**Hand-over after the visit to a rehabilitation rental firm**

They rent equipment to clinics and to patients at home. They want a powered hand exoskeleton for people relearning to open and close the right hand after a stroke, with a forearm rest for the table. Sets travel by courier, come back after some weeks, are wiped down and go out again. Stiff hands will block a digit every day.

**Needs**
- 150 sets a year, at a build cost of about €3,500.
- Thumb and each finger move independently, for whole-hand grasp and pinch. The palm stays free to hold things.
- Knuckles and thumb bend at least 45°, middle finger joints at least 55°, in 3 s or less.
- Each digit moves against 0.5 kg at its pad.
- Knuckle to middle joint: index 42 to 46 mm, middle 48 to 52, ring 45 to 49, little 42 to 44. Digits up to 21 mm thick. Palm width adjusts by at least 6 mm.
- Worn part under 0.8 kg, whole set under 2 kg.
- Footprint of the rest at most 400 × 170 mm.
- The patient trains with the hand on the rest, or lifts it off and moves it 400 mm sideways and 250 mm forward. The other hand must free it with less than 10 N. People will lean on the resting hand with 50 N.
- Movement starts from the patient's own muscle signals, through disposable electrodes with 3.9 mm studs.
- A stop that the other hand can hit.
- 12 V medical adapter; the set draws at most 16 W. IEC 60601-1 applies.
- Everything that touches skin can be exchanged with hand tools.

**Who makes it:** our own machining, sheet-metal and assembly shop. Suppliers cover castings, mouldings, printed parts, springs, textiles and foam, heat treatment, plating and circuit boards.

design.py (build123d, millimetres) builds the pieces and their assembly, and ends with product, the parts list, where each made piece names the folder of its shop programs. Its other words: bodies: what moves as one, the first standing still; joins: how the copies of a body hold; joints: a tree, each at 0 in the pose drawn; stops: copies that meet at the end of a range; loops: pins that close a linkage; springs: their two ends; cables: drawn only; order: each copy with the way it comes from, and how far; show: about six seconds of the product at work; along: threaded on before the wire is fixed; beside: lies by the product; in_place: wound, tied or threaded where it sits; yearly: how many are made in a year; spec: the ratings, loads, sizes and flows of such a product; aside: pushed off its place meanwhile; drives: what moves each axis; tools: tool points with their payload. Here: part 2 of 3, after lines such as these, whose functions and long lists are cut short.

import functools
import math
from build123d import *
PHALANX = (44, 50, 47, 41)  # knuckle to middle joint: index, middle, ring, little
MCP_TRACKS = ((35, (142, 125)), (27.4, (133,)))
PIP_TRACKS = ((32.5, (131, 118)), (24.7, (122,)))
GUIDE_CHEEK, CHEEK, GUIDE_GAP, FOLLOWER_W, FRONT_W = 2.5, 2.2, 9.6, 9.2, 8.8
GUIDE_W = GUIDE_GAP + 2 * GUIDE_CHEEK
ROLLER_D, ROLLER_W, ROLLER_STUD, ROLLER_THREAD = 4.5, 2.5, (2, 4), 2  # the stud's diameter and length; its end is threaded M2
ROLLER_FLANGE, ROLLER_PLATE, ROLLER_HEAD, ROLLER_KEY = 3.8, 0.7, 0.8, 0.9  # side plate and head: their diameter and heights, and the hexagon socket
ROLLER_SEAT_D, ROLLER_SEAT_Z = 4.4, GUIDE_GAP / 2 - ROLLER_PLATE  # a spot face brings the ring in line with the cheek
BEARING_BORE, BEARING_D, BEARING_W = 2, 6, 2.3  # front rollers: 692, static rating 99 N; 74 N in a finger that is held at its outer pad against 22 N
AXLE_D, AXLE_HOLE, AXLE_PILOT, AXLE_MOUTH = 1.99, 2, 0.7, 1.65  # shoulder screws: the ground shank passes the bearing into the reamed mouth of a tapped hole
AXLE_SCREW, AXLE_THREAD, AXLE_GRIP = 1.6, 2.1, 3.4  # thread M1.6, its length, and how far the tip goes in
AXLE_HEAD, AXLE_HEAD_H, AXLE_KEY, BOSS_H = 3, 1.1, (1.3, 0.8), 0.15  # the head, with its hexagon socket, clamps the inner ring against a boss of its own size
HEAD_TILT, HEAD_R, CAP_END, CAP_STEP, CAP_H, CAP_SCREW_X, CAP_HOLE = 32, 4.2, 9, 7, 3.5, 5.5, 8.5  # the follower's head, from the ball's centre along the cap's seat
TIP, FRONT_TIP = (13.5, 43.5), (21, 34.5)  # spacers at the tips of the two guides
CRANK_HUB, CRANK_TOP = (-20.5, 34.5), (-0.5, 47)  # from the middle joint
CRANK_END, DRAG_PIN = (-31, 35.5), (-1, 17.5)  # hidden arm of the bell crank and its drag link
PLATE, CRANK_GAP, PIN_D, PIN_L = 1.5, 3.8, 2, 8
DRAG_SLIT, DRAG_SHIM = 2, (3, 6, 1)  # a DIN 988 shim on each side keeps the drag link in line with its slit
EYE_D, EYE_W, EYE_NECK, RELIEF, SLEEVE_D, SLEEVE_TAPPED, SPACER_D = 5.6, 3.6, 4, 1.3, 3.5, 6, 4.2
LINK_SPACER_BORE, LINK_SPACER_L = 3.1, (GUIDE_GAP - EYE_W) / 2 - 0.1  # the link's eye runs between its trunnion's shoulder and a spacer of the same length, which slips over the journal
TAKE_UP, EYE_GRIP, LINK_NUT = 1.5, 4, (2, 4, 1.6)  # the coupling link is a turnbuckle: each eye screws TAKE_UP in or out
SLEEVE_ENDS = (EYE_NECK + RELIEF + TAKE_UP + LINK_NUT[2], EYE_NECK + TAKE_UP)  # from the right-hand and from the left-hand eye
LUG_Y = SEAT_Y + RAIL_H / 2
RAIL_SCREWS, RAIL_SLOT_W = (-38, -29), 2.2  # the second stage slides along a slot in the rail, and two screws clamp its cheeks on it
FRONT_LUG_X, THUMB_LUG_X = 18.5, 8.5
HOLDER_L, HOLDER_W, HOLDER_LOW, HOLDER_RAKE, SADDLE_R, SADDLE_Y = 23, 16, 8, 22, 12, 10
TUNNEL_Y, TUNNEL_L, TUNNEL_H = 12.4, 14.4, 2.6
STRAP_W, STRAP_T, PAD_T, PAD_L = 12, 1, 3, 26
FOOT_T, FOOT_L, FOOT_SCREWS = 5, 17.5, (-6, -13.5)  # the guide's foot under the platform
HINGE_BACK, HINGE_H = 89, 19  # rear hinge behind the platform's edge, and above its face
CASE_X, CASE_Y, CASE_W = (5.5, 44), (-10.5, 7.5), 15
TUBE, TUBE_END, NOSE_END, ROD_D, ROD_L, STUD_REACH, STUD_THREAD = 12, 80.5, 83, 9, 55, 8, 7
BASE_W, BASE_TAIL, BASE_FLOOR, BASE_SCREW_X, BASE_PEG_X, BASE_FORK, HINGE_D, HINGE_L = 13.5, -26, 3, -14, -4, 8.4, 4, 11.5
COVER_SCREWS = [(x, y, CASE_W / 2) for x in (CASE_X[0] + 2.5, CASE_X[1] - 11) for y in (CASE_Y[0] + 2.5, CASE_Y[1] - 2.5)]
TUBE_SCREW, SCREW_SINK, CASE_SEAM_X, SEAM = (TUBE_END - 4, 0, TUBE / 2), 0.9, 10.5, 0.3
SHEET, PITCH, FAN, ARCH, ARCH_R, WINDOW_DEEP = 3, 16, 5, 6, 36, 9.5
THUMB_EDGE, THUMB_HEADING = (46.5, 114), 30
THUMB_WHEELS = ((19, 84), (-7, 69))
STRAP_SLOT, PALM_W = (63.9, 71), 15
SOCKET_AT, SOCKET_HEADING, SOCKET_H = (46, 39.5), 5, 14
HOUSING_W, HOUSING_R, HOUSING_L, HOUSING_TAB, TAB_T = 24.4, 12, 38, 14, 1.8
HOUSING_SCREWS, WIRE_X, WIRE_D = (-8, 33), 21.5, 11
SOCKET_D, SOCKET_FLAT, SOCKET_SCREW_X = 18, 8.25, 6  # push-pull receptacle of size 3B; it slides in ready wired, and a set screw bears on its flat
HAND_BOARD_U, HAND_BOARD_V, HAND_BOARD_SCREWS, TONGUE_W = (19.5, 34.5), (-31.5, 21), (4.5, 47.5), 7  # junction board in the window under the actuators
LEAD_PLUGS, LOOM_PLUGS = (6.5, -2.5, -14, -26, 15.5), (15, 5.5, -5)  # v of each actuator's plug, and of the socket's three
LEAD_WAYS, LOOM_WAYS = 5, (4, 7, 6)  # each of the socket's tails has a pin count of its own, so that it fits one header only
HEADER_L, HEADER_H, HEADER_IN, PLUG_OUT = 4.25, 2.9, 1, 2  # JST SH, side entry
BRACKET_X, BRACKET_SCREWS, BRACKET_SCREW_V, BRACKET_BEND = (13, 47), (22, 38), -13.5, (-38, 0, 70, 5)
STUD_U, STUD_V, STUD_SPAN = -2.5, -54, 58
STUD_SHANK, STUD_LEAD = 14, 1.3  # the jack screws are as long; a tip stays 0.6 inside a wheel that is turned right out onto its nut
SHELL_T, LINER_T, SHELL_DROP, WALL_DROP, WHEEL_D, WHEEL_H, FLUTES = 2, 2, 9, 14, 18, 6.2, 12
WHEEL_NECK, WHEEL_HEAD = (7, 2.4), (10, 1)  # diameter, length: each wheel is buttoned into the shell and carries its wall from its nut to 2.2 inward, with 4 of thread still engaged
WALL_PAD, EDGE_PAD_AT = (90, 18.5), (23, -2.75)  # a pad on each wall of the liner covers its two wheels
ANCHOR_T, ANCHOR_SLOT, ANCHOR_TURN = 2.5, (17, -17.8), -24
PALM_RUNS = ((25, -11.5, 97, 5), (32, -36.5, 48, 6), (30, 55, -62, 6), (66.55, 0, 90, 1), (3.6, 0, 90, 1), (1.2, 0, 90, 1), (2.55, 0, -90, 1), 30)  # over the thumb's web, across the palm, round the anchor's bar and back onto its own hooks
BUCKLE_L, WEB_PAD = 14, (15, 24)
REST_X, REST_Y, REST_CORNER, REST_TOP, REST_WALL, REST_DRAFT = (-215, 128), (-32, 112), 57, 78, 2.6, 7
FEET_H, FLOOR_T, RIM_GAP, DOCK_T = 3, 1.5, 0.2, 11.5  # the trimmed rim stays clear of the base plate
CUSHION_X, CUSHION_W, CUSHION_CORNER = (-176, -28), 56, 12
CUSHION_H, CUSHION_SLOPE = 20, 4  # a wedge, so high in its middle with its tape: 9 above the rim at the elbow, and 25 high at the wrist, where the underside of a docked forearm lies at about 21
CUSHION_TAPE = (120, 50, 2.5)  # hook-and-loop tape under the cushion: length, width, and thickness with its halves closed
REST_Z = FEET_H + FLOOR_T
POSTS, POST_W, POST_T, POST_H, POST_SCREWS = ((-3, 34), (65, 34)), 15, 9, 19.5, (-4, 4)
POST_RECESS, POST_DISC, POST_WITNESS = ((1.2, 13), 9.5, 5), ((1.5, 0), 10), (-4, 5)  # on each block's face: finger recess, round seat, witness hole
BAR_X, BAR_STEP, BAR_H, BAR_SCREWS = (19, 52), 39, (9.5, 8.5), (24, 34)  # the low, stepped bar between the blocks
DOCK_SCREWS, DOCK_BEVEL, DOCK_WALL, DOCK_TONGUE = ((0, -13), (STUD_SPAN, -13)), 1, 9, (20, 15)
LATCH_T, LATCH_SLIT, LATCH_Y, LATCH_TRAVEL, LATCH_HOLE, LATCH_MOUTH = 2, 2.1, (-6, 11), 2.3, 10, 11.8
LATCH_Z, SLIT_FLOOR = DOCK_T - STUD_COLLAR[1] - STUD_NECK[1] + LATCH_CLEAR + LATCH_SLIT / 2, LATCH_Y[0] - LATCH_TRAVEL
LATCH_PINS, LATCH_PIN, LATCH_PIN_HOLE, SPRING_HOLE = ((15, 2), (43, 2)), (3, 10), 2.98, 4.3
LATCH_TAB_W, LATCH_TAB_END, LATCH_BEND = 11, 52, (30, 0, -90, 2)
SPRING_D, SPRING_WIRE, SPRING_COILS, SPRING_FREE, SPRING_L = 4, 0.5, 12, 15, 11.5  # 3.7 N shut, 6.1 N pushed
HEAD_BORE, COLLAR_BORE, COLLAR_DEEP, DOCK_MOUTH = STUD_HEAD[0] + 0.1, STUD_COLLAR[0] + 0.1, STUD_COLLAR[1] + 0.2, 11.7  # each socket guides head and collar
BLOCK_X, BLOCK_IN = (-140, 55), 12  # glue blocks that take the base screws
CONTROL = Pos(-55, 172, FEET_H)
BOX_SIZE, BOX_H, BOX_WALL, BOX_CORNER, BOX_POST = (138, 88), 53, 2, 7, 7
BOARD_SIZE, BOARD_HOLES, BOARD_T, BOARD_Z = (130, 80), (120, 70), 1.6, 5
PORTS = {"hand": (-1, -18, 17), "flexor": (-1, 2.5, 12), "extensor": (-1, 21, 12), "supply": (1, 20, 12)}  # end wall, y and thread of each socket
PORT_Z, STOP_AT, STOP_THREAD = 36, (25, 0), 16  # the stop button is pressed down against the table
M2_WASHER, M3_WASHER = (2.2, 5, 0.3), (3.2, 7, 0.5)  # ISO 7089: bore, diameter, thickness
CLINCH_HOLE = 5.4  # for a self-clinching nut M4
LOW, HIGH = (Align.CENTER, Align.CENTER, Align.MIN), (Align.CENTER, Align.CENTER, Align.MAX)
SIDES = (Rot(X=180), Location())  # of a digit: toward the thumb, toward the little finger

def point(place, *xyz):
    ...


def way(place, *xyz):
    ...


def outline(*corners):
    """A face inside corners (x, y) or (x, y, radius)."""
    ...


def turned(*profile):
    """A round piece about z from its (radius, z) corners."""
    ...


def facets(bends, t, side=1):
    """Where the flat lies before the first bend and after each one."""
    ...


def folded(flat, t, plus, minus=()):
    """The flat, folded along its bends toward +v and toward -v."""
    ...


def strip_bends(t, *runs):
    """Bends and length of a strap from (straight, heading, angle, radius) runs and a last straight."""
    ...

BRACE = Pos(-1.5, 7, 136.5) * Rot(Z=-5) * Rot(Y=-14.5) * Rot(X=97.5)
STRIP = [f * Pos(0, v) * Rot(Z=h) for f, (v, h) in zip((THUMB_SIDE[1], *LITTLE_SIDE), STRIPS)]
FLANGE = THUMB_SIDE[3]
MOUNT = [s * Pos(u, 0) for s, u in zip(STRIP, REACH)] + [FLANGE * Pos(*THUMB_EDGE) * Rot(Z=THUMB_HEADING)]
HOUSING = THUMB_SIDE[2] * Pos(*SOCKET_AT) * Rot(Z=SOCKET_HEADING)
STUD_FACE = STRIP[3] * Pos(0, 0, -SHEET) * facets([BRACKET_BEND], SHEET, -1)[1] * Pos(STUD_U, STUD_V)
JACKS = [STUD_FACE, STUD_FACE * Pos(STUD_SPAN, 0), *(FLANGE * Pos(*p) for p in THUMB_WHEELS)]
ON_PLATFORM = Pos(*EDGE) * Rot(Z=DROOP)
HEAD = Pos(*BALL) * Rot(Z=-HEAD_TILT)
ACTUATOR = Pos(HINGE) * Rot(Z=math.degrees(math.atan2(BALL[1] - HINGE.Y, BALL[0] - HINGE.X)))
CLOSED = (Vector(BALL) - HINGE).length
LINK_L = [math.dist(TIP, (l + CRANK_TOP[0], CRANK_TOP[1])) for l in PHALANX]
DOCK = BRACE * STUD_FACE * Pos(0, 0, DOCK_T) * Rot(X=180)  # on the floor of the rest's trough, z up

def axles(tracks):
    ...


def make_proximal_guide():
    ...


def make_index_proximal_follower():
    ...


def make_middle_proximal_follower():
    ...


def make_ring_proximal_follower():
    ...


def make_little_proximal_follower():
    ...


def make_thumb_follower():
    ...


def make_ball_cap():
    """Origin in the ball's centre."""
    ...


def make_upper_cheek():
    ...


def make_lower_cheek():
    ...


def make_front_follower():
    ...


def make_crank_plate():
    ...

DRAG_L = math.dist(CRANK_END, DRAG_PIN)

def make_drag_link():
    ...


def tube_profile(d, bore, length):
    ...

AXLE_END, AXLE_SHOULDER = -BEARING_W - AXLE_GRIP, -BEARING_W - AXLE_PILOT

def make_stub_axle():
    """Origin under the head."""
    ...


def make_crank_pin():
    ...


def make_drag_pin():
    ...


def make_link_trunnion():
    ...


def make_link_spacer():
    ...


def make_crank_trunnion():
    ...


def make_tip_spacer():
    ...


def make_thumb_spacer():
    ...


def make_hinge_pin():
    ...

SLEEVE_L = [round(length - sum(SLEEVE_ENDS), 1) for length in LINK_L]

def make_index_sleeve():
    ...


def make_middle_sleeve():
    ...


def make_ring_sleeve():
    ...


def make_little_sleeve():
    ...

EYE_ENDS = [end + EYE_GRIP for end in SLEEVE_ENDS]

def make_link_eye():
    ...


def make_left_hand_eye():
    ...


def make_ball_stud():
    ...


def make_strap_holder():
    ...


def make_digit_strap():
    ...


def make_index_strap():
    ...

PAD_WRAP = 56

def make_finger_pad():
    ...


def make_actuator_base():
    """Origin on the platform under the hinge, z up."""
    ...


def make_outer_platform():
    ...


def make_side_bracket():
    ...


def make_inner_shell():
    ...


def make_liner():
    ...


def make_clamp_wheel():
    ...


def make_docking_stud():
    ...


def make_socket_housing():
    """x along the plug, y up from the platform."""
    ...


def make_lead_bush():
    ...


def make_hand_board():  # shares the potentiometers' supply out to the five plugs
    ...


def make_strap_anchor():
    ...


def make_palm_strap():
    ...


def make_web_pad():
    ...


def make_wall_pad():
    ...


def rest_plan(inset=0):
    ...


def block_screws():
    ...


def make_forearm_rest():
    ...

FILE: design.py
def dock_outline():
    (x0, y), (x1, _) = POSTS
    near, middle, half, reach = -y - POST_T / 2, STUD_SPAN / 2, DOCK_TONGUE[0] / 2, DOCK_TONGUE[1]
    return outline((x0 - 8, near, 3), (x1 + 8, near, 3), (x1 + 8, near + 12, 6), (STUD_SPAN + 9, DOCK_WALL, 4), (middle + half + 4, DOCK_WALL, 5.5), (middle + half, reach, 3),
                   (middle - half, reach, 3), (middle - half - 4, DOCK_WALL, 5.5), (x0 - 8, DOCK_WALL, 6))


def dock_window():
    return outline((7, -27, 5.5), (51, -27, 5.5), (51, -12, 5.5), (7, -12, 5.5))


SPRING = Pos(STUD_SPAN / 2, SLIT_FLOOR, LATCH_Z) * Rot(X=-90)


def make_dock_plate():  # lies in the trough under the brace
    with BuildPart() as plate:
        extrude(dock_outline(), amount=DOCK_T)
        chamfer(plate.edges().group_by(Axis.Z)[0], DOCK_BEVEL)  # clears the trough's fillet
        extrude(dock_window(), amount=DOCK_T, mode=Mode.SUBTRACT)
        with Locations((0, 0, DOCK_T), (STUD_SPAN, 0, DOCK_T)):
            CounterBoreHole(HEAD_BORE / 2, COLLAR_BORE / 2, COLLAR_DEEP)
            CounterSinkHole(HEAD_BORE / 2, DOCK_MOUTH / 2, counter_sink_angle=90)
        with Locations(block_screws()):
            Hole(1.7)
        with Locations(*DOCK_SCREWS):
            Hole(1.5)
        with Locations(*LATCH_PINS):
            Hole(LATCH_PIN_HOLE / 2)
        with Locations(SPRING):
            Box(120, LATCH_SLIT, 40, align=LOW, mode=Mode.SUBTRACT)
            Cylinder(SPRING_HOLE / 2, 40, align=LOW, mode=Mode.SUBTRACT)
    return plate.part


LATCH_HOLES = [(0, LATCH_TRAVEL), (STUD_SPAN, LATCH_TRAVEL)]


def latch_sheet():
    (near, far), middle, half, notch, seat = LATCH_Y, STUD_SPAN / 2, LATCH_TAB_W / 2, SPRING_D / 2 + 0.4, SLIT_FLOOR + SPRING_L
    with BuildSketch() as flat:
        add(outline((-8.5, near, 3), (middle - notch, near, 1), (middle - notch, seat), (middle + notch, seat), (middle + notch, near, 1), (STUD_SPAN + 8.5, near, 3), (STUD_SPAN + 8.5, far, 6),
                    (middle + half, far, 3), (middle + half, LATCH_TAB_END, 3), (middle - half, LATCH_TAB_END, 3), (middle - half, far, 3), (-8.5, far, 6)))
        with Locations([(x, y + LATCH_TRAVEL / 2 + 0.3) for x, y in LATCH_PINS]):
            SlotOverall(LATCH_PIN[0] + LATCH_TRAVEL + 0.6, LATCH_PIN[0] + 0.3, rotation=90, mode=Mode.SUBTRACT)
    return flat.sketch, LATCH_T, [LATCH_BEND], []


def make_dock_latch():
    with BuildPart() as latch:
        add(folded(*latch_sheet()))
        with Locations(LATCH_HOLES):
            CounterSinkHole(LATCH_HOLE / 2, LATCH_MOUTH / 2, counter_sink_angle=90)
    return latch.part


def make_latch_spring():
    return washer(SPRING_D - 2 * SPRING_WIRE, SPRING_D, SPRING_L)


def bar_side():
    (x0, x1), (high, low) = BAR_X, BAR_H
    return outline((x0, 0), (x1, 0), (x1, low, 3), (BAR_STEP + 1, low, 1.6), (BAR_STEP, high, 0.5), (x0, high, 1.5))


def make_dock_bar():
    with BuildPart() as bar:
        extrude(bar_side(), amount=POST_T / 2, both=True)
        with Locations(*(Pos(x, 0) * Rot(X=90) for x in BAR_SCREWS)):
            Hole(1.5, 6.5)
            Hole(1.25, 7.5)
    return bar.part


def post_recesses():
    with BuildSketch() as recesses:
        with Locations(POST_RECESS[0]):
            SlotOverall(*POST_RECESS[1:], rotation=85)
        with Locations(POST_DISC[0]):
            Circle(POST_DISC[1] / 2)
    return recesses.sketch


def post_side():
    half = POST_W / 2
    return outline((-half, 0), (half, 0), (half + 1.8, POST_H, 4), (1.8 - half, POST_H, 4))


def make_dock_block():
    """Its face toward +z, its foot on y = 0; it leans to stand upright on the sloping dock."""
    with BuildPart() as block:
        extrude(post_side(), amount=POST_T / 2, both=True)
        fillet(block.edges().group_by(Axis.Z)[-1].filter_by(lambda e: e.center().Y > 1), 2)
        extrude(Pos(0, 0, POST_T / 2) * post_recesses(), amount=-1, mode=Mode.SUBTRACT)
        with Locations((*POST_WITNESS, POST_T / 2)):
            Hole(1, POST_T / 2)  # the rear block screw shows here once it is home
        with Locations(*(Pos(x, 0) * Rot(X=90) for x in POST_SCREWS)):
            Hole(1.5, 9)
            Hole(1.25, 10.5)
    return block.part


def make_cushion():
    """Firm closed-cell foam, which an arm's weight presses in by about a tenth."""
    with BuildPart() as cushion:
        with BuildSketch():
            RectangleRounded(CUSHION_X[1] - CUSHION_X[0], CUSHION_W, CUSHION_CORNER)
        extrude(amount=2 * CUSHION_H)
        split(bisect_by=Plane(Pos(0, 0, CUSHION_H - CUSHION_TAPE[2]) * Rot(Y=-CUSHION_SLOPE)), keep=Keep.BOTTOM)
    return cushion.part


BLOCKS = [Pos(x, y, REST_Z) * Rot(Z=turn) for x in BLOCK_X for y, turn in zip(REST_Y, (0, 180))]


def make_glue_block():
    wall, lean = REST_WALL / math.cos(math.radians(REST_DRAFT)), math.tan(math.radians(REST_DRAFT))
    with BuildPart() as block:
        extrude(Plane.YZ * outline((wall, 0), (BLOCK_IN + 5, 0), (BLOCK_IN + 5, 12, 2), (wall + 12 * lean, 12)), amount=10, both=True)
        with Locations((0, BLOCK_IN)):
            Hole(1.2)
    return block.part


def floor_flat():
    with BuildSketch() as flat:
        add(rest_plan())
        with Locations([tuple(point(b, 0, BLOCK_IN))[:2] for b in BLOCKS]):
            Circle(1.7, mode=Mode.SUBTRACT)
    return flat.sketch


def make_base_plate():
    with BuildPart() as plate:
        extrude(floor_flat(), amount=-FLOOR_T)
    return plate.part


BOX_POSTS = [(i * BOARD_HOLES[0] / 2, j * BOARD_HOLES[1] / 2) for i in (-1, 1) for j in (-1, 1)]
ON_BOX = {"stop": Pos(*STOP_AT, BOX_H), **{name: Pos(end * BOX_SIZE[0] / 2, y, PORT_Z) * Rot(Y=90 * end) for name, (end, y, _) in PORTS.items()}}  # z outward


def box_plan(inset=0):
    with BuildSketch() as plan:
        RectangleRounded(BOX_SIZE[0] - 2 * inset, BOX_SIZE[1] - 2 * inset, BOX_CORNER - inset)
    return plan.sketch


def make_control_cover():
    with BuildPart() as cover:
        extrude(Pos(0, 0, BOX_WALL) * box_plan(), amount=BOX_H - BOX_WALL)
        fillet(cover.edges().group_by(Axis.Z)[-1], 3)
        extrude(box_plan(BOX_WALL), amount=BOX_H - BOX_WALL, mode=Mode.SUBTRACT)
        with Locations([(*p, BOARD_Z + BOARD_T) for p in BOX_POSTS]):
            Cylinder(BOX_POST / 2, BOX_H - BOX_WALL - BOARD_Z - BOARD_T, align=LOW)
            Hole(1.2, 9)
        for name, d in (("stop", STOP_THREAD), *((name, d) for name, (*_, d) in PORTS.items())):
            with Locations(ON_BOX[name]):
                Hole(d / 2 + 0.25, BOX_WALL + 0.5)
    return cover.part


def make_control_tray():  # its lip locates the cover, and four screws clamp the board between the two
    with BuildPart() as tray:
        extrude(box_plan(BOX_WALL + 0.3), amount=BOX_WALL + 2)
        chamfer(tray.edges().group_by(Axis.Z)[-1], 0.5)
        extrude(box_plan(2 * BOX_WALL), amount=BOX_WALL + 2, mode=Mode.SUBTRACT)
        extrude(box_plan(), amount=BOX_WALL)
        with Locations(BOX_POSTS):
            Cylinder(BOX_POST / 2, BOARD_Z, align=LOW)
            Hole(1.7)
    return tray.part


def make_controller_board():
    with BuildPart() as board:
        with BuildSketch():
            Rectangle(*BOARD_SIZE)
            with GridLocations(*BOARD_HOLES, 2, 2):
                Circle(1.6, mode=Mode.SUBTRACT)
        extrude(amount=BOARD_T)
    return board.part


# Bought parts
def make_actuator_case():
    """x along the actuator from its rear eye, which is 4.25 for a 4 mm pin."""
    (x0, x1), (y0, y1) = CASE_X, CASE_Y
    with BuildPart() as case:
        extrude(outline((x0, y0, 1), (x1 - 9, y0), (x1 - 8, y0 + 2), (x1, y0 + 2), (x1, y1), (x0, y1, 1)), amount=CASE_W / 2, both=True)
        chamfer(case.edges().filter_by(lambda e: abs(e.center().Z) > 1), 0.6)
        extrude(outline((-4, -4, 3.9), (x0 + 1, -4), (x0 + 1, 4), (-4, 4, 3.9)), amount=4, both=True)
        Hole(2.125)
        with Locations(Pos(x1, 0) * Rot(Y=90)):
            Hole(ROD_D / 2 + 0.05, x1 - (CLOSED - STUD_REACH - ROD_L) + 0.4)
        with Locations(COVER_SCREWS):
            Hole(1.1, SCREW_SINK)
        with BuildSketch(Plane.YZ.offset(CASE_SEAM_X)), Locations(((y0 + y1) / 2, 0)):
            Rectangle(y1 - y0 + 1, CASE_W + 1)
            RectangleRounded(y1 - y0 - 2 * SEAM, CASE_W - 2 * SEAM, 1, mode=Mode.SUBTRACT)
        extrude(amount=SEAM, mode=Mode.SUBTRACT)  # seam of the gear cover
    return case.part


def square_tube(x0, x1):
    with BuildPart() as tube:
        with BuildSketch(Plane.YZ.offset(x0)):
            RectangleRounded(TUBE, TUBE, 1)
            Circle(ROD_D / 2 + 0.05, mode=Mode.SUBTRACT)
        extrude(amount=x1 - x0)
    return tube.part


def make_actuator_tube():
    with BuildPart() as tube:
        add(square_tube(CASE_X[1], TUBE_END))
        with Locations([side * Pos(*TUBE_SCREW) for side in SIDES]):
            Hole(1.5, SCREW_SINK)
    return tube.part


def sunk_head(d):
    """The cross head of one of the actuator's own screws, flush with z = 0."""
    with BuildPart() as head:
        Cylinder(d / 2, SCREW_SINK, align=HIGH)
        with PolarLocations(0, 2, angular_range=180):
            Box(0.6 * d, 0.15 * d, SCREW_SINK, mode=Mode.SUBTRACT)
    return head.part


def make_actuator_nose():
    with BuildPart() as nose:
        add(square_tube(TUBE_END, NOSE_END))
        chamfer(nose.faces().sort_by(Axis.X)[-1].outer_wire().edges(), 0.6)
    return nose.part


def make_actuator_rod():
    r = ROD_D / 2
    return turned((0, -ROD_L), (r, -ROD_L), (r, -0.4), (r - 0.4, 0), (2.5, 0), (2.5, -8), (0, -8))


def make_knuckle_bearing():
    """A needle cam follower; its side plate seats on z = 0, and its stud points to -z."""
    (stud, length), flange, ring, top = ROLLER_STUD, ROLLER_FLANGE / 2, ROLLER_D / 2, ROLLER_PLATE + ROLLER_W
    with BuildPart() as roller:
        add(turned((0, -length), (stud / 2 - 0.2, -length), (stud / 2, 0.2 - length), (stud / 2, 0), (flange, 0), (flange, ROLLER_PLATE), (ring, ROLLER_PLATE), (ring, top), (flange, top),
                   (flange, top + ROLLER_HEAD / 2), (stud / 2, top + ROLLER_HEAD), (0, top + ROLLER_HEAD)))
        with BuildSketch(Plane.XY.offset(top + ROLLER_HEAD)):
            RegularPolygon(ROLLER_KEY / 2, 6, major_radius=False)
        extrude(amount=-1.2, mode=Mode.SUBTRACT)
    return roller.part


def make_track_bearing():
    a, b, w = BEARING_BORE / 2, BEARING_D / 2, BEARING_W
    return turned((a, 0), (1.6, 0), (1.6, 0.2), (2.4, 0.2), (2.4, 0), (b, 0), (b, w), (2.4, w), (2.4, w - 0.2), (1.6, w - 0.2), (1.6, w), (a, w))


@functools.cache
def screw(kind, d, length):
    """A button, countersunk, pan or cap head screw, or a grub screw; its shank points to -z."""
    head, high = {"button": (1.9 * d, 0.55 * d), "sunk": (2.24 * d, 0), "pan": (2 * d if d < 2.5 else 5.5, 0.8 * d), "cap": (1.9 * d, d), "grub": (d, 0)}[kind]
    r, tip = d / 2, 0.12 * d
    with BuildPart() as part:
        with BuildSketch(Plane.XZ):
            with BuildLine():
                shank = (0, high), (0, -length), (r - tip, -length), (r, tip - length)
                if kind == "sunk":
                    Polyline(*shank, (r, r - head / 2), (head / 2, 0), close=True)
                elif kind == "cap":
                    Polyline(*shank, (r, 0), (head / 2, 0), (head / 2, 0.9 * high), (head / 2 - 0.15, high), close=True)
                elif kind == "grub":
                    Polyline(*shank, (r, 0), close=True)
                else:
                    rim = (head / 2, high * (0.15 if kind == "button" else 0.4))
                    Polyline((0.4 * d, high), *shank, (r, 0), (head / 2, 0), rim)
                    RadiusArc(rim, (0.4 * d, high), -0.55 * head)
            make_face()
        revolve(axis=Axis.Z)
        with BuildSketch(Plane.XY.offset(high)):
            if kind == "pan":
                Rectangle(d, 0.25 * d)
                Rectangle(0.25 * d, d)
            else:
                RegularPolygon({"cap": 0.375, "grub": 0.25}.get(kind, 0.32) * d, 6, major_radius=False)
        extrude(amount=-0.4 * d, mode=Mode.SUBTRACT)
    return part.part


def washer(bore, d, t):
    return turned((bore / 2, 0), (d / 2, 0), (d / 2, t), (bore / 2, t))


def make_jack_nut():  # gives a jack screw or a docking stud a steel thread
    return turned((2, -0.9), (CLINCH_HOLE / 2, -0.9), (CLINCH_HOLE / 2, 0), (3.95, 0), (3.95, 2), (2, 2))


def make_socket():
    """z along the plug, outward; its flange seats on z = 0."""
    r = SOCKET_D / 2
    with BuildPart() as socket:
        add(turned((0, -14), (5, -14), (5, -11), (r, -11), (r, 0), (11.3, 0), (11.3, 1.2), (10.3, 1.2), (9.9, 2), (7, 2), (7, -9), (0, -9)))
        with Locations((-SOCKET_FLAT - 1, 0)):
            Box(2, SOCKET_D, 11, align=HIGH, mode=Mode.SUBTRACT)
    return socket.part


def header(ways):
    """Origin on the board under its mouth, which opens toward +x."""
    with BuildPart() as part:
        Box(HEADER_L, ways + 2, HEADER_H, align=(Align.MAX, Align.CENTER, Align.MIN))
        add(wire_plug(ways), mode=Mode.SUBTRACT)
    return part.part


def wire_plug(ways):
    with BuildPart() as part:
        with Locations((0, 0, HEADER_H / 2)):
            Box(3, ways + 1, 1.9, align=(Align.MAX, Align.CENTER, Align.CENTER))
            Box(PLUG_OUT, ways + 1, 2.8, align=(Align.MIN, Align.CENTER, Align.CENTER))
    return part.part


def make_plug_shell():
    with BuildPart() as shell:
        add(turned((0, -9), (6.5, -9), (7, -8.5), (7, 2), (9, 2.3), (9, 4), (9.5, 4.3), (9.5, 8.3), (8.9, 8.3), (8.9, 9), (9.5, 9), (9.5, 13), (9, 13.3), (9, 15), (8.7, 15), (8.7, 15.6), (9, 15.6), (9, 44), (0, 44)))
        with Locations((0, 0, 8.6)), PolarLocations(9.6, 24):
            Box(0.8, 0.8, 8, rotation=(0, 0, 45), mode=Mode.SUBTRACT)  # grip of the latch sleeve
    return shell.part


def make_plug_nut():
    with BuildPart() as nut:
        add(turned((0, 44), (9, 44), (9.6, 44.6), (9.6, 54), (7, PLUG_L), (0, PLUG_L)))
        with Locations((0, 10.5, 52), (0, -10.5, 52)):
            Box(20, 4, 12, mode=Mode.SUBTRACT)
        with Locations((0, 0, 49.5)), PolarLocations(9.7, 36, 5):
            Box(0.6, 0.6, 11, rotation=(0, 0, 45), mode=Mode.SUBTRACT)  # straight knurl
    return nut.part


PLUG_L, BOOT_R, BOOT_DROOP = 56.5, 220, 13


def on_boot(share):
    return Pos(0, -BOOT_R, PLUG_L) * Rot(X=share * BOOT_DROOP) * Pos(0, BOOT_R)


def make_plug_boot():
    with BuildPart() as boot:
        for share, r in ((0, 4.2), (0.5, 3.1), (1, 2.7)):
            with BuildSketch(on_boot(share)):
                Circle(r)
        loft()
    return boot.part


def make_foot():
    return turned((0, -FEET_H), (4.2, -FEET_H), (5, 0), (0, 0))


def make_cushion_tape():
    """Both halves of the hook-and-loop tape, closed."""
    with BuildPart() as tape:
        Box(*CUSHION_TAPE, align=LOW)
    return tape.part


def make_buckle():
    """A cam buckle; it clamps both layers of the strap, which run along y under z = 0."""
    with BuildPart() as buckle:
        Box(PALM_W + 4, BUCKLE_L, 7.5)
        fillet(buckle.edges().filter_by(Axis.X), 2.5)
        with Locations((0, 0, -2 * STRAP_T)):
            Box(PALM_W + 0.4, BUCKLE_L, 6, align=LOW, mode=Mode.SUBTRACT)
        extrude(Plane.YZ * outline((-6, 0, 1.5), (-1, 0, 1), (1.5, 2, 1), (7, 2, 0.5), (7, 3.5, 0.5), (-6, 5.5, 2.5)), amount=PALM_W / 2 + 1, both=True)
    return buckle.part


def make_electrode_clip():
    with BuildPart() as clip:
        extrude(outline((0, -4, 2), (34, -9, 7.5), (34, 9, 7.5), (0, 4, 2)), amount=7)
        fillet(clip.edges().group_by(Axis.Z)[-1], 1.8)
        with Locations((17, 0)), GridLocations(10, 0, 3, 1):
            Hole(2, 3.5)  # take the 3.9 mm studs of a disposable electrode: plus, reference, minus
    return clip.part


def hex_nut(d, flats, high):
    with BuildPart() as nut:
        with BuildSketch():
            RegularPolygon(flats / 2, 6, major_radius=False)
            Circle(d / 2, mode=Mode.SUBTRACT)
        extrude(amount=high)
    return nut.part


def box_socket(d):
    """A touch-proof plastic push-pull socket with thread d; its flange seats on z = 0."""
    r = d / 2
    return turned((0, -14), (r - 3, -14), (r - 3, -11), (r, -11), (r, 0), (r + 1.5, 0), (r + 1.5, 2), (r + 0.5, 3), (r - 2, 3), (r - 2, -8), (0, -8))


BOX_PLUG_L = 34


def box_plug(d):
    r = d / 2
    return turned((0, -8), (r - 2.5, -8), (r - 2, -7.5), (r - 2, 3), (r, 3.5), (r, 24), (r - 3, BOX_PLUG_L), (0, BOX_PLUG_L))


def make_supply_socket():
    with BuildPart() as socket:
        add(turned((0, -14), (6, -14), (6, 0), (6.9, 0), (6.9, 1.5), (6.4, 2), (3.15, 2), (3.15, -8), (1.22, -8), (1.22, 1), (0, 1)))
        with Locations((0, 0, -14), (0, 4, -14)):
            Box(2.2, 0.4, 4.5, align=HIGH)  # solder tags: centre pin, sleeve
    return socket.part


def make_stop_body():
    return turned((0, -9.5), (8, -9.5), (8, 0), (10, 0), (10, 4), (9, 5), (6.7, 5), (6.7, 0), (0, 0))


def make_stop_head():
    with BuildPart() as head:
        add(turned((0, 4.2), (6.55, 4.2), (6.55, 13), (15, 13), (15, 27), (0, 27)))
        fillet(head.edges().group_by(Axis.Z)[-1], 7)
    return head.part


def make_stop_contacts():
    with BuildPart() as contacts:
        with Locations((0, 0, -9.5)):
            Box(20, 20, 6, align=HIGH)
            Box(17.3, 17.8, 18.5, align=HIGH)
        with Locations((-4.4, 6.7, -28), (-4.4, -6.7, -28)):
            Box(2.8, 0.5, 6, align=HIGH)  # solder tabs of the break contact
    return contacts.part


# Places of the digits and their links
DIGITS = ("index", "middle", "ring", "little", "thumb")
SEAT = [BRACE * m for m in MOUNT]
MCP = [s * Rot(X=90) * ON_PLATFORM.inverse() for s in SEAT]
PIP = [m * Pos(l, 0) for m, l in zip(MCP, PHALANX)]
DRIVE = [m * ACTUATOR for m in MCP]
LINK = [m * Pos(*TIP) * Rot(Z=math.degrees(math.asin((CRANK_TOP[1] - TIP[1]) / l))) * Rot(Y=90) for m, l in zip(MCP, LINK_L)]
DRAG = Pos(*CRANK_END, PLATE / 2) * Rot(Z=math.degrees(math.asin((DRAG_PIN[1] - CRANK_END[1]) / DRAG_L)))
HOLDERS = [p * Pos(x, 0) for p in PIP for x in (RAIL_SCREWS[1], FRONT_LUG_X)] + [MCP[4] * Pos(THUMB_LUG_X, 0)]
STRAP = Pos(0, TUNNEL_Y + TUNNEL_H / 2 - 0.05) * Rot(X=-90)
PAD = Pos(0, SADDLE_Y - SADDLE_R) * Rot(X=PAD_WRAP / 2 - 90) * Pos(0, 0, SADDLE_R)
PLUG = BRACE * HOUSING * Pos(0, 0, SOCKET_H) * Rot(Y=-90)
PALM = BRACE * FLANGE * Pos(*STRAP_SLOT) * Rot(Z=THUMB_HEADING - 90) * Pos(0, 2, STRAP_T + 0.05)
WEB_BENDS = strip_bends(STRAP_T, *PALM_RUNS)[0][:2]
WEB = PALM * facets(WEB_BENDS, STRAP_T)[1] * Pos(0, (WEB_BENDS[0][0] + WEB_BENDS[1][0]) / 2 - 1, -STRAP_T)
BOARD = CONTROL * Pos(0, 0, BOARD_Z)
PORT = {name: CONTROL * place for name, place in ON_BOX.items()}
BEHIND = Pos(0, 0, -BOX_WALL) * Rot(X=180)  # a nut inside the box's wall
MUSCLES = ("flexor", "extensor")
LEAD_HEADERS = [Pos(HAND_BOARD_U[0] + HEADER_IN, v, -SHEET) * Rot(Z=180) for v in LEAD_PLUGS]
LOOM_HEADERS = [Pos(HAND_BOARD_U[1] - HEADER_IN, v, -SHEET) for v in LOOM_PLUGS]
WALL_PADS = [BRACE * p * Pos(0, 0, -WALL_DROP - SHELL_T - LINER_T) for p in (STUD_FACE * Pos(*EDGE_PAD_AT), FLANGE * Pos(sum(map(Vector, THUMB_WHEELS), Vector()) / 2) * Rot(Z=THUMB_HEADING))]
KNUCKLE_ROLLERS = [m * Pos(*at) * s * Pos(0, 0, ROLLER_SEAT_Z) for m in MCP for s in SIDES for at in axles(MCP_TRACKS)]
FRONT_ROLLERS = [p * Pos(*at) * s * Pos(0, 0, FRONT_W / 2 + BOSS_H) for p in PIP for s in SIDES for at in axles(PIP_TRACKS)]
CLIPS = [Pos(-150, -52), Pos(-170, -76) * Rot(Z=-10)]

if __name__ == "__main__":
    guide, roller, cap, front, plate, drag = make_proximal_guide(), make_knuckle_bearing(), make_ball_cap(), make_front_follower(), make_crank_plate(), make_drag_link()
    upper, lower, stub, bearing, pin = make_upper_cheek(), make_lower_cheek(), make_stub_axle(), make_track_bearing(), make_crank_pin()
    eye, link_trunnion, crank_trunnion, spacer, stud = make_link_eye(), make_link_trunnion(), make_crank_trunnion(), make_tip_spacer(), make_ball_stud()
    holder, pad, strap, base, hinge_pin = make_strap_holder(), make_finger_pad(), make_digit_strap(), make_actuator_base(), make_hinge_pin()
    case, tube, nose, rod, cover_screw, tube_screw = make_actuator_case(), make_actuator_tube(), make_actuator_nose(), make_actuator_rod(), sunk_head(2), sunk_head(2.8)
    wheel, docking_stud, post, block = make_clamp_wheel(), make_docking_stud(), make_dock_block(), make_glue_block()
    assembly = Compound(children=[
        BRACE * make_outer_platform(),  # Outer platform-1
        BRACE * STRIP[3] * Pos(0, 0, -SHEET) * make_side_bracket(),  # Side bracket-1
        BRACE * Pos(0, 0, -SHELL_DROP) * make_inner_shell(),  # Inner shell-1
        BRACE * Pos(0, 0, -SHELL_DROP - SHELL_T) * make_liner(),  # Liner-1
        *[p * make_wall_pad() for p in WALL_PADS],  # Wall pad
        *[BRACE * j * Pos(0, 0, -WALL_DROP) * wheel for j in JACKS],  # Clamp wheel
        *[BRACE * j * docking_stud for j in JACKS[:2]],  # Docking stud
        *[BRACE * j * screw("button", 4, STUD_SHANK) for j in JACKS[2:]],  # Jack screw
        *[BRACE * j * Pos(0, 0, -SHEET) * Rot(X=180) * make_jack_nut() for j in JACKS[2:]],  # Jack nut
        *[BRACE * STRIP[3] * Pos(x, BRACKET_SCREW_V, -2 * SHEET) * Rot(X=180) * screw("button", 3, 6) for x in BRACKET_SCREWS],  # Bracket screw
        BRACE * JACKS[1] * Pos(0, 0, -SHEET) * make_strap_anchor(),  # Strap anchor-1
        *[BRACE * j * Pos(0, 0, -SHEET - t) * Rot(X=180) * make_jack_nut() for j, t in zip(JACKS, (0, ANCHOR_T))],  # Stud nut
        BRACE * HOUSING * Rot(X=90) * make_socket_housing(),  # Socket housing-1
        BRACE * HOUSING * Pos(WIRE_X, 0) * make_lead_bush(),  # Lead bush-1
        BRACE * HOUSING * Pos(HOUSING_SCREWS[0], 0, TAB_T) * screw("button", 3, 5),  # Tab screw-1
        BRACE * HOUSING * Pos(HOUSING_SCREWS[1], 0, -SHEET) * Rot(X=180) * screw("button", 3, 8),  # Housing screw-1
        PLUG * make_socket(),  # Socket-1
        BRACE * HOUSING * Pos(SOCKET_SCREW_X, 0, SOCKET_H - SOCKET_FLAT - 5) * Rot(X=180) * screw("grub", 3, 5),  # Socket screw-1
        BRACE * Pos(0, 0, -SHEET - BOARD_T) * make_hand_board(),  # Hand board-1
        *[BRACE * Pos(u, 0, -SHEET - BOARD_T) * Rot(X=180) * screw("pan", 2, 4) for u in HAND_BOARD_SCREWS],  # Hand board screw

        *[BRACE * h * header(LEAD_WAYS) for h in LEAD_HEADERS],  # Lead header
        *[BRACE * h * wire_plug(LEAD_WAYS) for h in LEAD_HEADERS],  # Lead plug
        BRACE * LOOM_HEADERS[0] * header(LOOM_WAYS[0]),  # Thumb loom header-1
        BRACE * LOOM_HEADERS[1] * header(LOOM_WAYS[1]),  # Index loom header-1
        BRACE * LOOM_HEADERS[2] * header(LOOM_WAYS[2]),  # Ring loom header-1
        BRACE * LOOM_HEADERS[0] * wire_plug(LOOM_WAYS[0]),  # Thumb loom plug-1
        BRACE * LOOM_HEADERS[1] * wire_plug(LOOM_WAYS[1]),  # Index loom plug-1
        BRACE * LOOM_HEADERS[2] * wire_plug(LOOM_WAYS[2]),  # Ring loom plug-1
        PLUG * make_plug_shell(),  # Plug shell-1
        PLUG * make_plug_nut(),  # Plug collet-1
        PLUG * make_plug_boot(),  # Plug boot-1
        *[s * Pos(-HINGE_BACK, 0) * base for s in SEAT],  # Actuator base
        *[s * Pos(BASE_SCREW_X - HINGE_BACK, 0, BASE_FLOOR) * screw("button", 3, 6) for s in SEAT],  # Base screw
        *[d * Pos(0, 0, -HINGE_L / 2) * hinge_pin for d in DRIVE],  # Hinge pin
        *[d * s * Pos(0, 0, HINGE_L / 2) * screw("button", 2.5, 4) for d in DRIVE for s in SIDES],  # Hinge screw
        *[d * case for d in DRIVE],  # Actuator case
        *[d * tube for d in DRIVE],  # Actuator tube
        *[d * nose for d in DRIVE],  # Actuator nose
        *[d * Pos(*at) * cover_screw for d in DRIVE for at in COVER_SCREWS],  # Actuator cover screw
        *[d * Pos(*TUBE_SCREW) * tube_screw for d in DRIVE],  # Actuator tube screw
        *[d * Pos(CLOSED - STUD_REACH, 0) * Rot(Y=90) * rod for d in DRIVE],  # Actuator rod
        *[d * Pos(CLOSED, 0) * Rot(Y=90) * stud for d in DRIVE],  # Ball stud
        *[m * guide for m in MCP],  # Proximal guide
        *[s * Pos(x, 0) * screw("sunk", 2.5, 8) for s in SEAT for x in FOOT_SCREWS],  # Foot screw
        MCP[0] * make_index_proximal_follower(),  # Index proximal follower-1
        MCP[1] * make_middle_proximal_follower(),  # Middle proximal follower-1
        MCP[2] * make_ring_proximal_follower(),  # Ring proximal follower-1
        MCP[3] * make_little_proximal_follower(),  # Little proximal follower-1
        MCP[4] * make_thumb_follower(),  # Thumb follower-1
        *[m * HEAD * cap for m in MCP],  # Ball cap
        *[m * HEAD * Pos(CAP_SCREW_X, CAP_H) * Rot(X=-90) * screw("sunk", 2.5, 8) for m in MCP],  # Cap screw
        *[r * roller for r in KNUCKLE_ROLLERS],  # Knuckle bearing
        *[m * Pos(*TIP, GUIDE_GAP / 2) * link_trunnion for m in MCP[:4]],  # Link trunnion
        *[m * Pos(*TIP, GUIDE_GAP / 2 - LINK_SPACER_L) * make_link_spacer() for m in MCP[:4]],  # Link spacer
        MCP[4] * Pos(*TIP, -GUIDE_GAP / 2) * make_thumb_spacer(),  # Thumb spacer-1
        *[m * Pos(*TIP) * s * Pos(0, 0, GUIDE_W / 2) * screw("pan", 2, 6) for m in MCP for s in SIDES],  # Guide screw
        *[k * eye for k in LINK],  # Link eye
        *[k * Pos(0, 0, l) * Rot(X=180) * make_left_hand_eye() for k, l in zip(LINK, LINK_L)],  # Left hand eye
        *[k * Pos(0, 0, SLEEVE_ENDS[0] - LINK_NUT[2]) * hex_nut(*LINK_NUT) for k in LINK],  # Link nut
        LINK[0] * Pos(0, 0, SLEEVE_ENDS[0]) * make_index_sleeve(),  # Index sleeve-1
        LINK[1] * Pos(0, 0, SLEEVE_ENDS[0]) * make_middle_sleeve(),  # Middle sleeve-1
        LINK[2] * Pos(0, 0, SLEEVE_ENDS[0]) * make_ring_sleeve(),  # Ring sleeve-1
        LINK[3] * Pos(0, 0, SLEEVE_ENDS[0]) * make_little_sleeve(),  # Little sleeve-1
        *[p * Pos(0, 0, -(FOLLOWER_W + CHEEK) / 2) * upper for p in PIP],  # Upper cheek
        *[p * Pos(0, 0, (FOLLOWER_W + CHEEK) / 2) * lower for p in PIP],  # Lower cheek
        *[p * Pos(x, LUG_Y) * SIDES[0] * Pos(0, 0, FOLLOWER_W / 2 + CHEEK) * washer(*M2_WASHER) for p in PIP for x in RAIL_SCREWS],  # Rail washer
        *[p * Pos(x, LUG_Y) * SIDES[0] * Pos(0, 0, FOLLOWER_W / 2 + CHEEK + M2_WASHER[2]) * screw("cap", 2, 14) for p in PIP for x in RAIL_SCREWS],  # Rail screw
        *[p * Pos(*FRONT_TIP, -FOLLOWER_W / 2) * spacer for p in PIP],  # Tip spacer
        *[p * Pos(*CRANK_HUB) * s * Rot(X=180) * crank_trunnion for p in PIP for s in SIDES],  # Crank trunnion
        *[p * Pos(*at) * s * Pos(0, 0, FOLLOWER_W / 2 + CHEEK) * screw("pan", 2, 6) for p in PIP for s in SIDES for at in (CRANK_HUB, FRONT_TIP)],  # Cheek screw
        *[p * Pos(0, 0, z) * plate for p in PIP for z in (-CRANK_GAP / 2, CRANK_GAP / 2 + PLATE)],  # Crank plate
        *[p * Pos(*at) * pin for p in PIP for at in (CRANK_TOP, CRANK_END)],  # Crank pin
        *[p * DRAG * drag for p in PIP],  # Drag link
        *[p * Pos(*CRANK_END) * s * Pos(0, 0, CRANK_GAP / 2 - DRAG_SHIM[2]) * washer(*DRAG_SHIM) for p in PIP for s in SIDES],  # Drag shim
        *[p * Pos(*DRAG_PIN, -PIN_L / 2) * make_drag_pin() for p in PIP],  # Drag pin
        *[p * front for p in PIP],  # Front follower
        *[r * bearing for r in FRONT_ROLLERS],  # Front bearing
        *[r * Pos(0, 0, BEARING_W) * stub for r in FRONT_ROLLERS],  # Stub axle
        *[h * holder for h in HOLDERS],  # Strap holder
        *[h * Pos(0, LUG_Y) * SIDES[0] * Pos(0, 0, w / 2) * screw("sunk", 2, 8) for h, w in zip([*HOLDERS[1::2], HOLDERS[8]], [FRONT_W] * 4 + [FOLLOWER_W])],  # Holder screw
        *[h * PAD * pad for h in HOLDERS],  # Finger pad
        *[h * STRAP * make_index_strap() for h in HOLDERS[:2]],  # Index strap
        *[h * STRAP * strap for h in HOLDERS[2:]],  # Digit strap
        Location() * make_forearm_rest(),  # Forearm rest-1
        Pos(0, 0, REST_Z) * make_base_plate(),  # Base plate-1
        DOCK * make_dock_plate(),  # Dock plate-1
        *[DOCK * Pos(x, -y, DOCK_T) * Rot(X=90) * post for x, y in POSTS],  # Dock block
        DOCK * Pos(0, -POSTS[0][1], DOCK_T) * Rot(X=90) * make_dock_bar(),  # Dock bar-1
        DOCK * Pos(0, 0, LATCH_Z + LATCH_T / 2) * make_dock_latch(),  # Dock latch-1
        DOCK * SPRING * make_latch_spring(),  # Latch spring-1
        *[DOCK * Pos(*p, 1) * turned(*tube_profile(LATCH_PIN[0], 0, LATCH_PIN[1])) for p in LATCH_PINS],  # Latch pin
        DOCK * Pos(sum(CUSHION_X) / 2, 0) * make_cushion_tape(),  # Cushion tape-1
        DOCK * Pos(sum(CUSHION_X) / 2, 0, CUSHION_TAPE[2]) * make_cushion(),  # Cushion-1
        *[DOCK * Pos(*p, -REST_WALL - M3_WASHER[2]) * washer(*M3_WASHER) for p in (*block_screws(), *DOCK_SCREWS)],  # Dock washer
        *[DOCK * Pos(*p, -REST_WALL - M3_WASHER[2]) * Rot(X=180) * screw("button", 3, 20) for p in block_screws()],  # Block screw
        *[DOCK * Pos(*p, -REST_WALL - M3_WASHER[2]) * Rot(X=180) * screw("button", 3, 10) for p in DOCK_SCREWS],  # Dock screw
        *[b * block for b in BLOCKS],  # Glue block
        *[b * Pos(0, BLOCK_IN, -FLOOR_T) * Rot(X=180) * screw("pan", 2.9, 9.5) for b in BLOCKS],  # Floor screw
        *[Pos(x, y, FEET_H) * make_foot() for x in (REST_X[0] + 35, REST_X[1] - 28) for y in (REST_Y[0] + 20, REST_Y[1] - 20)],  # Foot
        CONTROL * make_control_tray(),  # Control tray-1
        CONTROL * make_control_cover(),  # Control cover-1
        *[CONTROL * Pos(0.8 * x, y) * make_foot() for x, y in BOX_POSTS],  # Foot
        BOARD * make_controller_board(),  # Controller board-1
        *[CONTROL * Pos(*p) * Rot(X=180) * screw("pan", 2.9, 13) for p in BOX_POSTS],  # Board screw
        PORT["stop"] * make_stop_body(),  # Stop button body-1
        PORT["stop"] * make_stop_head(),  # Stop button head-1
        PORT["stop"] * BEHIND * hex_nut(STOP_THREAD, 19, 4),  # Stop button nut-1
        PORT["stop"] * make_stop_contacts(),  # Stop button contacts-1
        PORT["supply"] * make_supply_socket(),  # Supply socket-1
        PORT["supply"] * BEHIND * hex_nut(12, 14, 4),  # Supply nut-1
        PORT["hand"] * box_socket(17),  # Hand socket-1
        PORT["hand"] * BEHIND * hex_nut(17, 19, 4),  # Hand socket nut-1
        PORT["hand"] * box_plug(17),  # Hand plug-1
        *[PORT[n] * box_socket(12) for n in MUSCLES],  # Electrode socket
        *[PORT[n] * BEHIND * hex_nut(12, 14, 4) for n in MUSCLES],  # Electrode socket nut
        *[PORT[n] * box_plug(12) for n in MUSCLES],  # Electrode plug
        PALM * make_palm_strap(),  # Palm strap-1
        PALM * Pos(0, 9.7 + BUCKLE_L / 2) * make_buckle(),  # Buckle-1
        WEB * make_web_pad(),  # Web pad-1
        *[c * make_electrode_clip() for c in CLIPS],  # Electrode clip
    ])


def of(piece, digit, each=1):
    """The copies of a piece that belong to one digit."""
    return [f"{piece}-{digit * each + n + 1}" for n in range(each)]


def one(piece, digit):
    return f"{piece}-{digit + 1}"


def thread(d, pitch, start, end, male=True, at=(0, 0)):
    return {"male": male, "d": d, "pitch": pitch, "from": [*at, start], "to": [*at, end]}


def put(copies, place=None, toward=(0, 0, 1), travel=25):
    step = {"put": [copies] if isinstance(copies, str) else copies}
    return step if place is None else {**step, "from": way(place, *toward).normalized(), "travel": travel}


def hinge(name, on, moves, place, at, limits, sense=-1):
    return {"name": name, "type": "hinge", "on": on, "moves": moves, "at": point(place, *at), "axis": way(place, 0, 0, sense), "range": limits}


def via(body, place, at, heading):
    return [body, point(place, *at), way(place, *heading).normalized()]


FOLLOWERS = [*(f"{name.capitalize()} proximal follower" for name in DIGITS[:4]), "Thumb follower"]
SATIN, SILVER, YELLOW = "#a4a4a6 anodised aluminium", "aluminium", "#e8b416 plastic"
MADE = {
    ("aluminium 7075-T6", SATIN): ["Proximal guide", "Upper cheek", "Lower cheek", *FOLLOWERS, "Front follower", "Ball cap"],
    ("aluminium 5052-H32", SATIN): ["Outer platform", "Side bracket", "Base plate"],
    ("aluminium 5052-H32", "black anodised aluminium"): ["Strap anchor"],
    ("aluminium 6061-T6", SILVER): ["Socket housing", "Dock plate", "Dock block", "Dock bar"],
    ("aluminium 6063-T6", SILVER): ["Strap holder"],
    ("stainless steel 303", "stainless steel"): ["Hinge pin", "Docking stud"],
    ("stainless steel 420", "stainless steel"): ["Stub axle", "Crank pin", "Drag pin"],
    ("stainless steel 304", "stainless steel"): ["Crank plate", "Drag link", "Dock latch", "Latch spring"],
    ("brass C360", "brass"): ["Ball stud", "Link eye", "Left hand eye", "Index sleeve", "Middle sleeve", "Ring sleeve", "Little sleeve", "Link trunnion", "Link spacer", "Crank trunnion", "Tip spacer", "Thumb spacer"],
    ("PA12", "black plastic"): ["Actuator base", "Lead bush"],
    ("PA12", "white plastic"): ["Control cover", "Control tray"],
    ("acetal (POM)", YELLOW): ["Clamp wheel"],
    ("ABS", YELLOW): ["Inner shell"],
    ("ABS", "white plastic"): ["Forearm rest", "Glue block"],
    ("foam", "#f0c420 foam"): ["Liner", "Wall pad", "Finger pad", "Web pad", "Cushion"],
    ("FR4", "green plastic"): ["Controller board"],
    ("FR4", "black plastic"): ["Hand board"],
    ("fabric", "black fabric"): ["Digit strap", "Index strap", "Palm strap"],
}
STANDARD = {
    "Jack screw": "ISO7380 M4x14", "Bracket screw": "ISO7380 M3x6", "Tab screw": "ISO7380 M3x5", "Housing screw": "ISO7380 M3x8", "Socket screw": "ISO4026 M3x5",
    "Guide screw": "ISO7045 M2x6", "Cheek screw": "ISO7045 M2x6", "Rail screw": "ISO4762 M2x14", "Holder screw": "ISO10642 M2x8", "Hand board screw": "ISO7045 M2x4", "Link nut": "ISO4032 M2",
    "Block screw": "ISO7380 M3x20", "Dock screw": "ISO7380 M3x10", "Floor screw": "TAPPING 2.9x9.5", "Board screw": "TAPPING 2.9x13", "Latch pin": "ISO2338 3x10",
    "Rail washer": "ISO7089 M2", "Dock washer": "ISO7089 M3", "Jack nut": "CLINCH M4", "Stud nut": "CLINCH M4",
}
L12 = "micro linear actuator L12, 40 mm stroke, 50:1, 12 V 0.25 A, 22 N, with potentiometer"
PUSH_PULL, STOP = "push-pull plug 3B, 18 pins, with collet and boot", "latching mushroom stop switch, 16 mm, 1 NC, 5 A"
SUPPLY = "panel DC jack 5.5 x 2.5 with nut, 12 V 5 A"
LOOMS = ("Thumb loom", "Index loom", "Ring loom")  # the socket's tails: thumb and 5 V; index, middle finger and ground; ring and little finger
HAND_SOCKET, ELECTRODE_SOCKET = "plastic push-pull socket with nut, 19 pins, M17 x 1, 2 A", "touch-proof plastic push-pull socket with nut, 3 pins, M12 x 1"
pieces = {
    **{name: {"folder": name.lower().replace(" ", "_"), "material": material, "finish": finish} for (material, finish), names in MADE.items() for name in names},
    **{name: {"bought": size, "finish": "stainless steel"} for name, size in STANDARD.items()},
    **{name: {"bought": size, "finish": "blackened steel"} for name, size in (("Base screw", "ISO7380 M3x6"), ("Hinge screw", "ISO7380 M2.5x4"), ("Cap screw", "ISO10642 M2.5x8"),
                                                                              ("Foot screw", "ISO10642 M2.5x8"))},
    "Knuckle bearing": {"bought": "miniature cam follower CFS 2 FV, full complement of needles, ring 4.5 x 2.5, stud M2", "material": "stainless steel 420", "finish": "stainless steel", "grams": 0.6,
                        "threads": [thread(2, 0.4, ROLLER_THREAD - ROLLER_STUD[1], -ROLLER_STUD[1])]},
    "Front bearing": {"bought": "ball bearing 692, 2 x 6 x 2.3", "material": "stainless steel 420", "finish": "stainless steel", "grams": 0.28},
    **{f"{name} {part}": {"bought": f"JST SH {part}, keyed, {ways} pins, 1 A", "material": "pa6", "finish": "white plastic", "grams": 0.1} for name, ways in (("Lead", LEAD_WAYS), *zip(LOOMS, LOOM_WAYS)) for part in ("header", "plug")},
    "Drag shim": {"bought": "shim ring 3 x 6 x 1, DIN 988", "material": "stainless steel 304", "finish": "stainless steel", "grams": 0.17},
    "Foot": {"bought": "FOOT 10x3"},
    "Actuator case": {"bought": L12, "material": "PA6-GF30", "finish": "#2c2c30 plastic", "grams": 21},
    "Actuator tube": {"bought": L12, "material": "aluminium", "finish": "#e4e4e6 paint", "grams": 7},
    "Actuator nose": {"bought": L12, "material": "PA6-GF30", "finish": "#2c2c30 plastic", "grams": 0.5},
    "Actuator cover screw": {"bought": L12, "material": "stainless steel 304", "finish": "stainless steel", "grams": 0.02},
    "Actuator tube screw": {"bought": L12, "material": "stainless steel 304", "finish": "blackened steel", "grams": 0.04},
    "Actuator rod": {"bought": L12, "material": "aluminium", "finish": SILVER, "grams": 6, "threads": [thread(5, 0.8, 0, -8, False)]},
    "Socket": {"bought": "push-pull socket 3B, 18 pins", "material": "brass", "finish": "nickel", "grams": 16},
    "Plug shell": {"bought": PUSH_PULL, "material": "brass", "finish": "nickel", "grams": 38},
    "Plug collet": {"bought": PUSH_PULL, "material": "brass", "finish": "bronze", "grams": 9},
    "Plug boot": {"bought": PUSH_PULL, "material": "PVC", "finish": "#d8d8d4 plastic", "grams": 1},
    "Buckle": {"bought": "cam buckle 15 mm, acetal", "material": "acetal (POM)", "finish": "black plastic", "grams": 2},
    "Cushion tape": {"bought": "self-adhesive hook-and-loop tape, both halves, 50 mm wide, 120 mm long", "material": "fabric", "finish": "black fabric", "grams": 6},
    "Electrode clip": {"bought": "bipolar EMG electrode clip with reference contact, on a three-core lead", "material": "ABS", "finish": "#12a060 plastic", "grams": 4},
    "Stop button body": {"bought": STOP, "material": "pa6", "finish": "yellow plastic", "grams": 5, "threads": [thread(16, 1, -0.5, -9.5)]},
    "Stop button head": {"bought": STOP, "material": "pa6", "finish": "red plastic", "grams": 6},
    "Stop button nut": {"bought": STOP, "material": "pa6", "finish": "grey plastic", "grams": 1.5, "threads": [thread(16, 1, 0, 4, False)]},
    "Stop button contacts": {"bought": STOP, "material": "pa6", "finish": "grey plastic", "grams": 5},
    "Supply socket": {"bought": SUPPLY, "material": "pa6", "finish": "black plastic", "grams": 2.6, "threads": [thread(12, 1, 0, -14)]},
    "Supply nut": {"bought": SUPPLY, "material": "brass", "finish": "nickel", "grams": 2, "threads": [thread(12, 1, 0, 4, False)]},
    "Hand socket": {"bought": HAND_SOCKET, "material": "PPSU", "finish": "grey plastic", "grams": 7, "threads": [thread(17, 1, 0, -11)]},
    "Hand socket nut": {"bought": HAND_SOCKET, "material": "PPSU", "finish": "grey plastic", "grams": 0.5, "threads": [thread(17, 1, 0, 4, False)]},
    "Hand plug": {"bought": "plastic push-pull plug, 19 pins, 2 A", "material": "PPSU", "finish": "grey plastic", "grams": 11},
    "Electrode socket": {"bought": ELECTRODE_SOCKET, "material": "PPSU", "finish": "grey plastic", "grams": 2.5, "threads": [thread(12, 1, 0, -11)]},
    "Electrode socket nut": {"bought": ELECTRODE_SOCKET, "material": "PPSU", "finish": "grey plastic", "grams": 0.3, "threads": [thread(12, 1, 0, 4, False)]},
    "Electrode plug": {"bought": "touch-proof plastic push-pull plug, 3 pins", "material": "PPSU", "finish": "grey plastic", "grams": 4.5},
}
SLEEVES = [f"{name.capitalize()} sleeve" for name in DIGITS[:4]]
for name, length in zip(SLEEVES, SLEEVE_L):
    pieces[name]["threads"] = [thread(2, 0.4, 0, SLEEVE_TAPPED, False), {**thread(2, 0.4, length, length - SLEEVE_TAPPED, False), "left": True}]
pieces["Link eye"]["threads"] = [thread(2, 0.4, EYE_NECK + RELIEF, EYE_ENDS[0])]
pieces["Left hand eye"]["threads"] = [{**thread(2, 0.4, EYE_NECK + RELIEF, EYE_ENDS[1]), "left": True}]
pieces["Stub axle"]["threads"] = [thread(AXLE_SCREW, 0.35, AXLE_END + AXLE_THREAD, AXLE_END)]
pieces["Front follower"]["threads"] = [thread(AXLE_SCREW, 0.35, side * (FRONT_W / 2 + BOSS_H - AXLE_MOUTH), side * DRAG_SLIT / 2, False, at) for at in axles(PIP_TRACKS) for side in (1, -1)]
pieces["Docking stud"]["threads"] = [thread(4, 0.7, -RELIEF, -STUD_SHANK)]
pieces["Clamp wheel"]["threads"] = [thread(4, 0.7, -WHEEL_NECK[1] - WHEEL_HEAD[1], WHEEL_H, False)]

HEADERS = of("Lead header", 0, 5) + [f"{name} header-1" for name in LOOMS]
WORLD, UP, DOWN, AHEAD, DORSAL, PALMAR = Location(), (0, 0, 1), (0, 0, -1), (1, 0, 0), (0, 1, 0), (0, -1, 0)
STRAPS = of("Index strap", 0, 2) + of("Digit strap", 0, 7)
# Studs, jack screws, knuckle rollers, stub axles and the screws of the digits are set in thread locker. The rail screws have a locking patch; a key reaches them while their finger is bent.
# After a change of finger length the actuator is run in, and the turnbuckle is turned until the finger's two cuffs are in line.
bodies = {"frame": ["Outer platform-1"], "stop button": ["Stop button head-1"], "dock latch": ["Dock latch-1"]}
joints, loops, joins, drives, tools, bench, mounting, leads = [], [], [], [], [], [], [], []
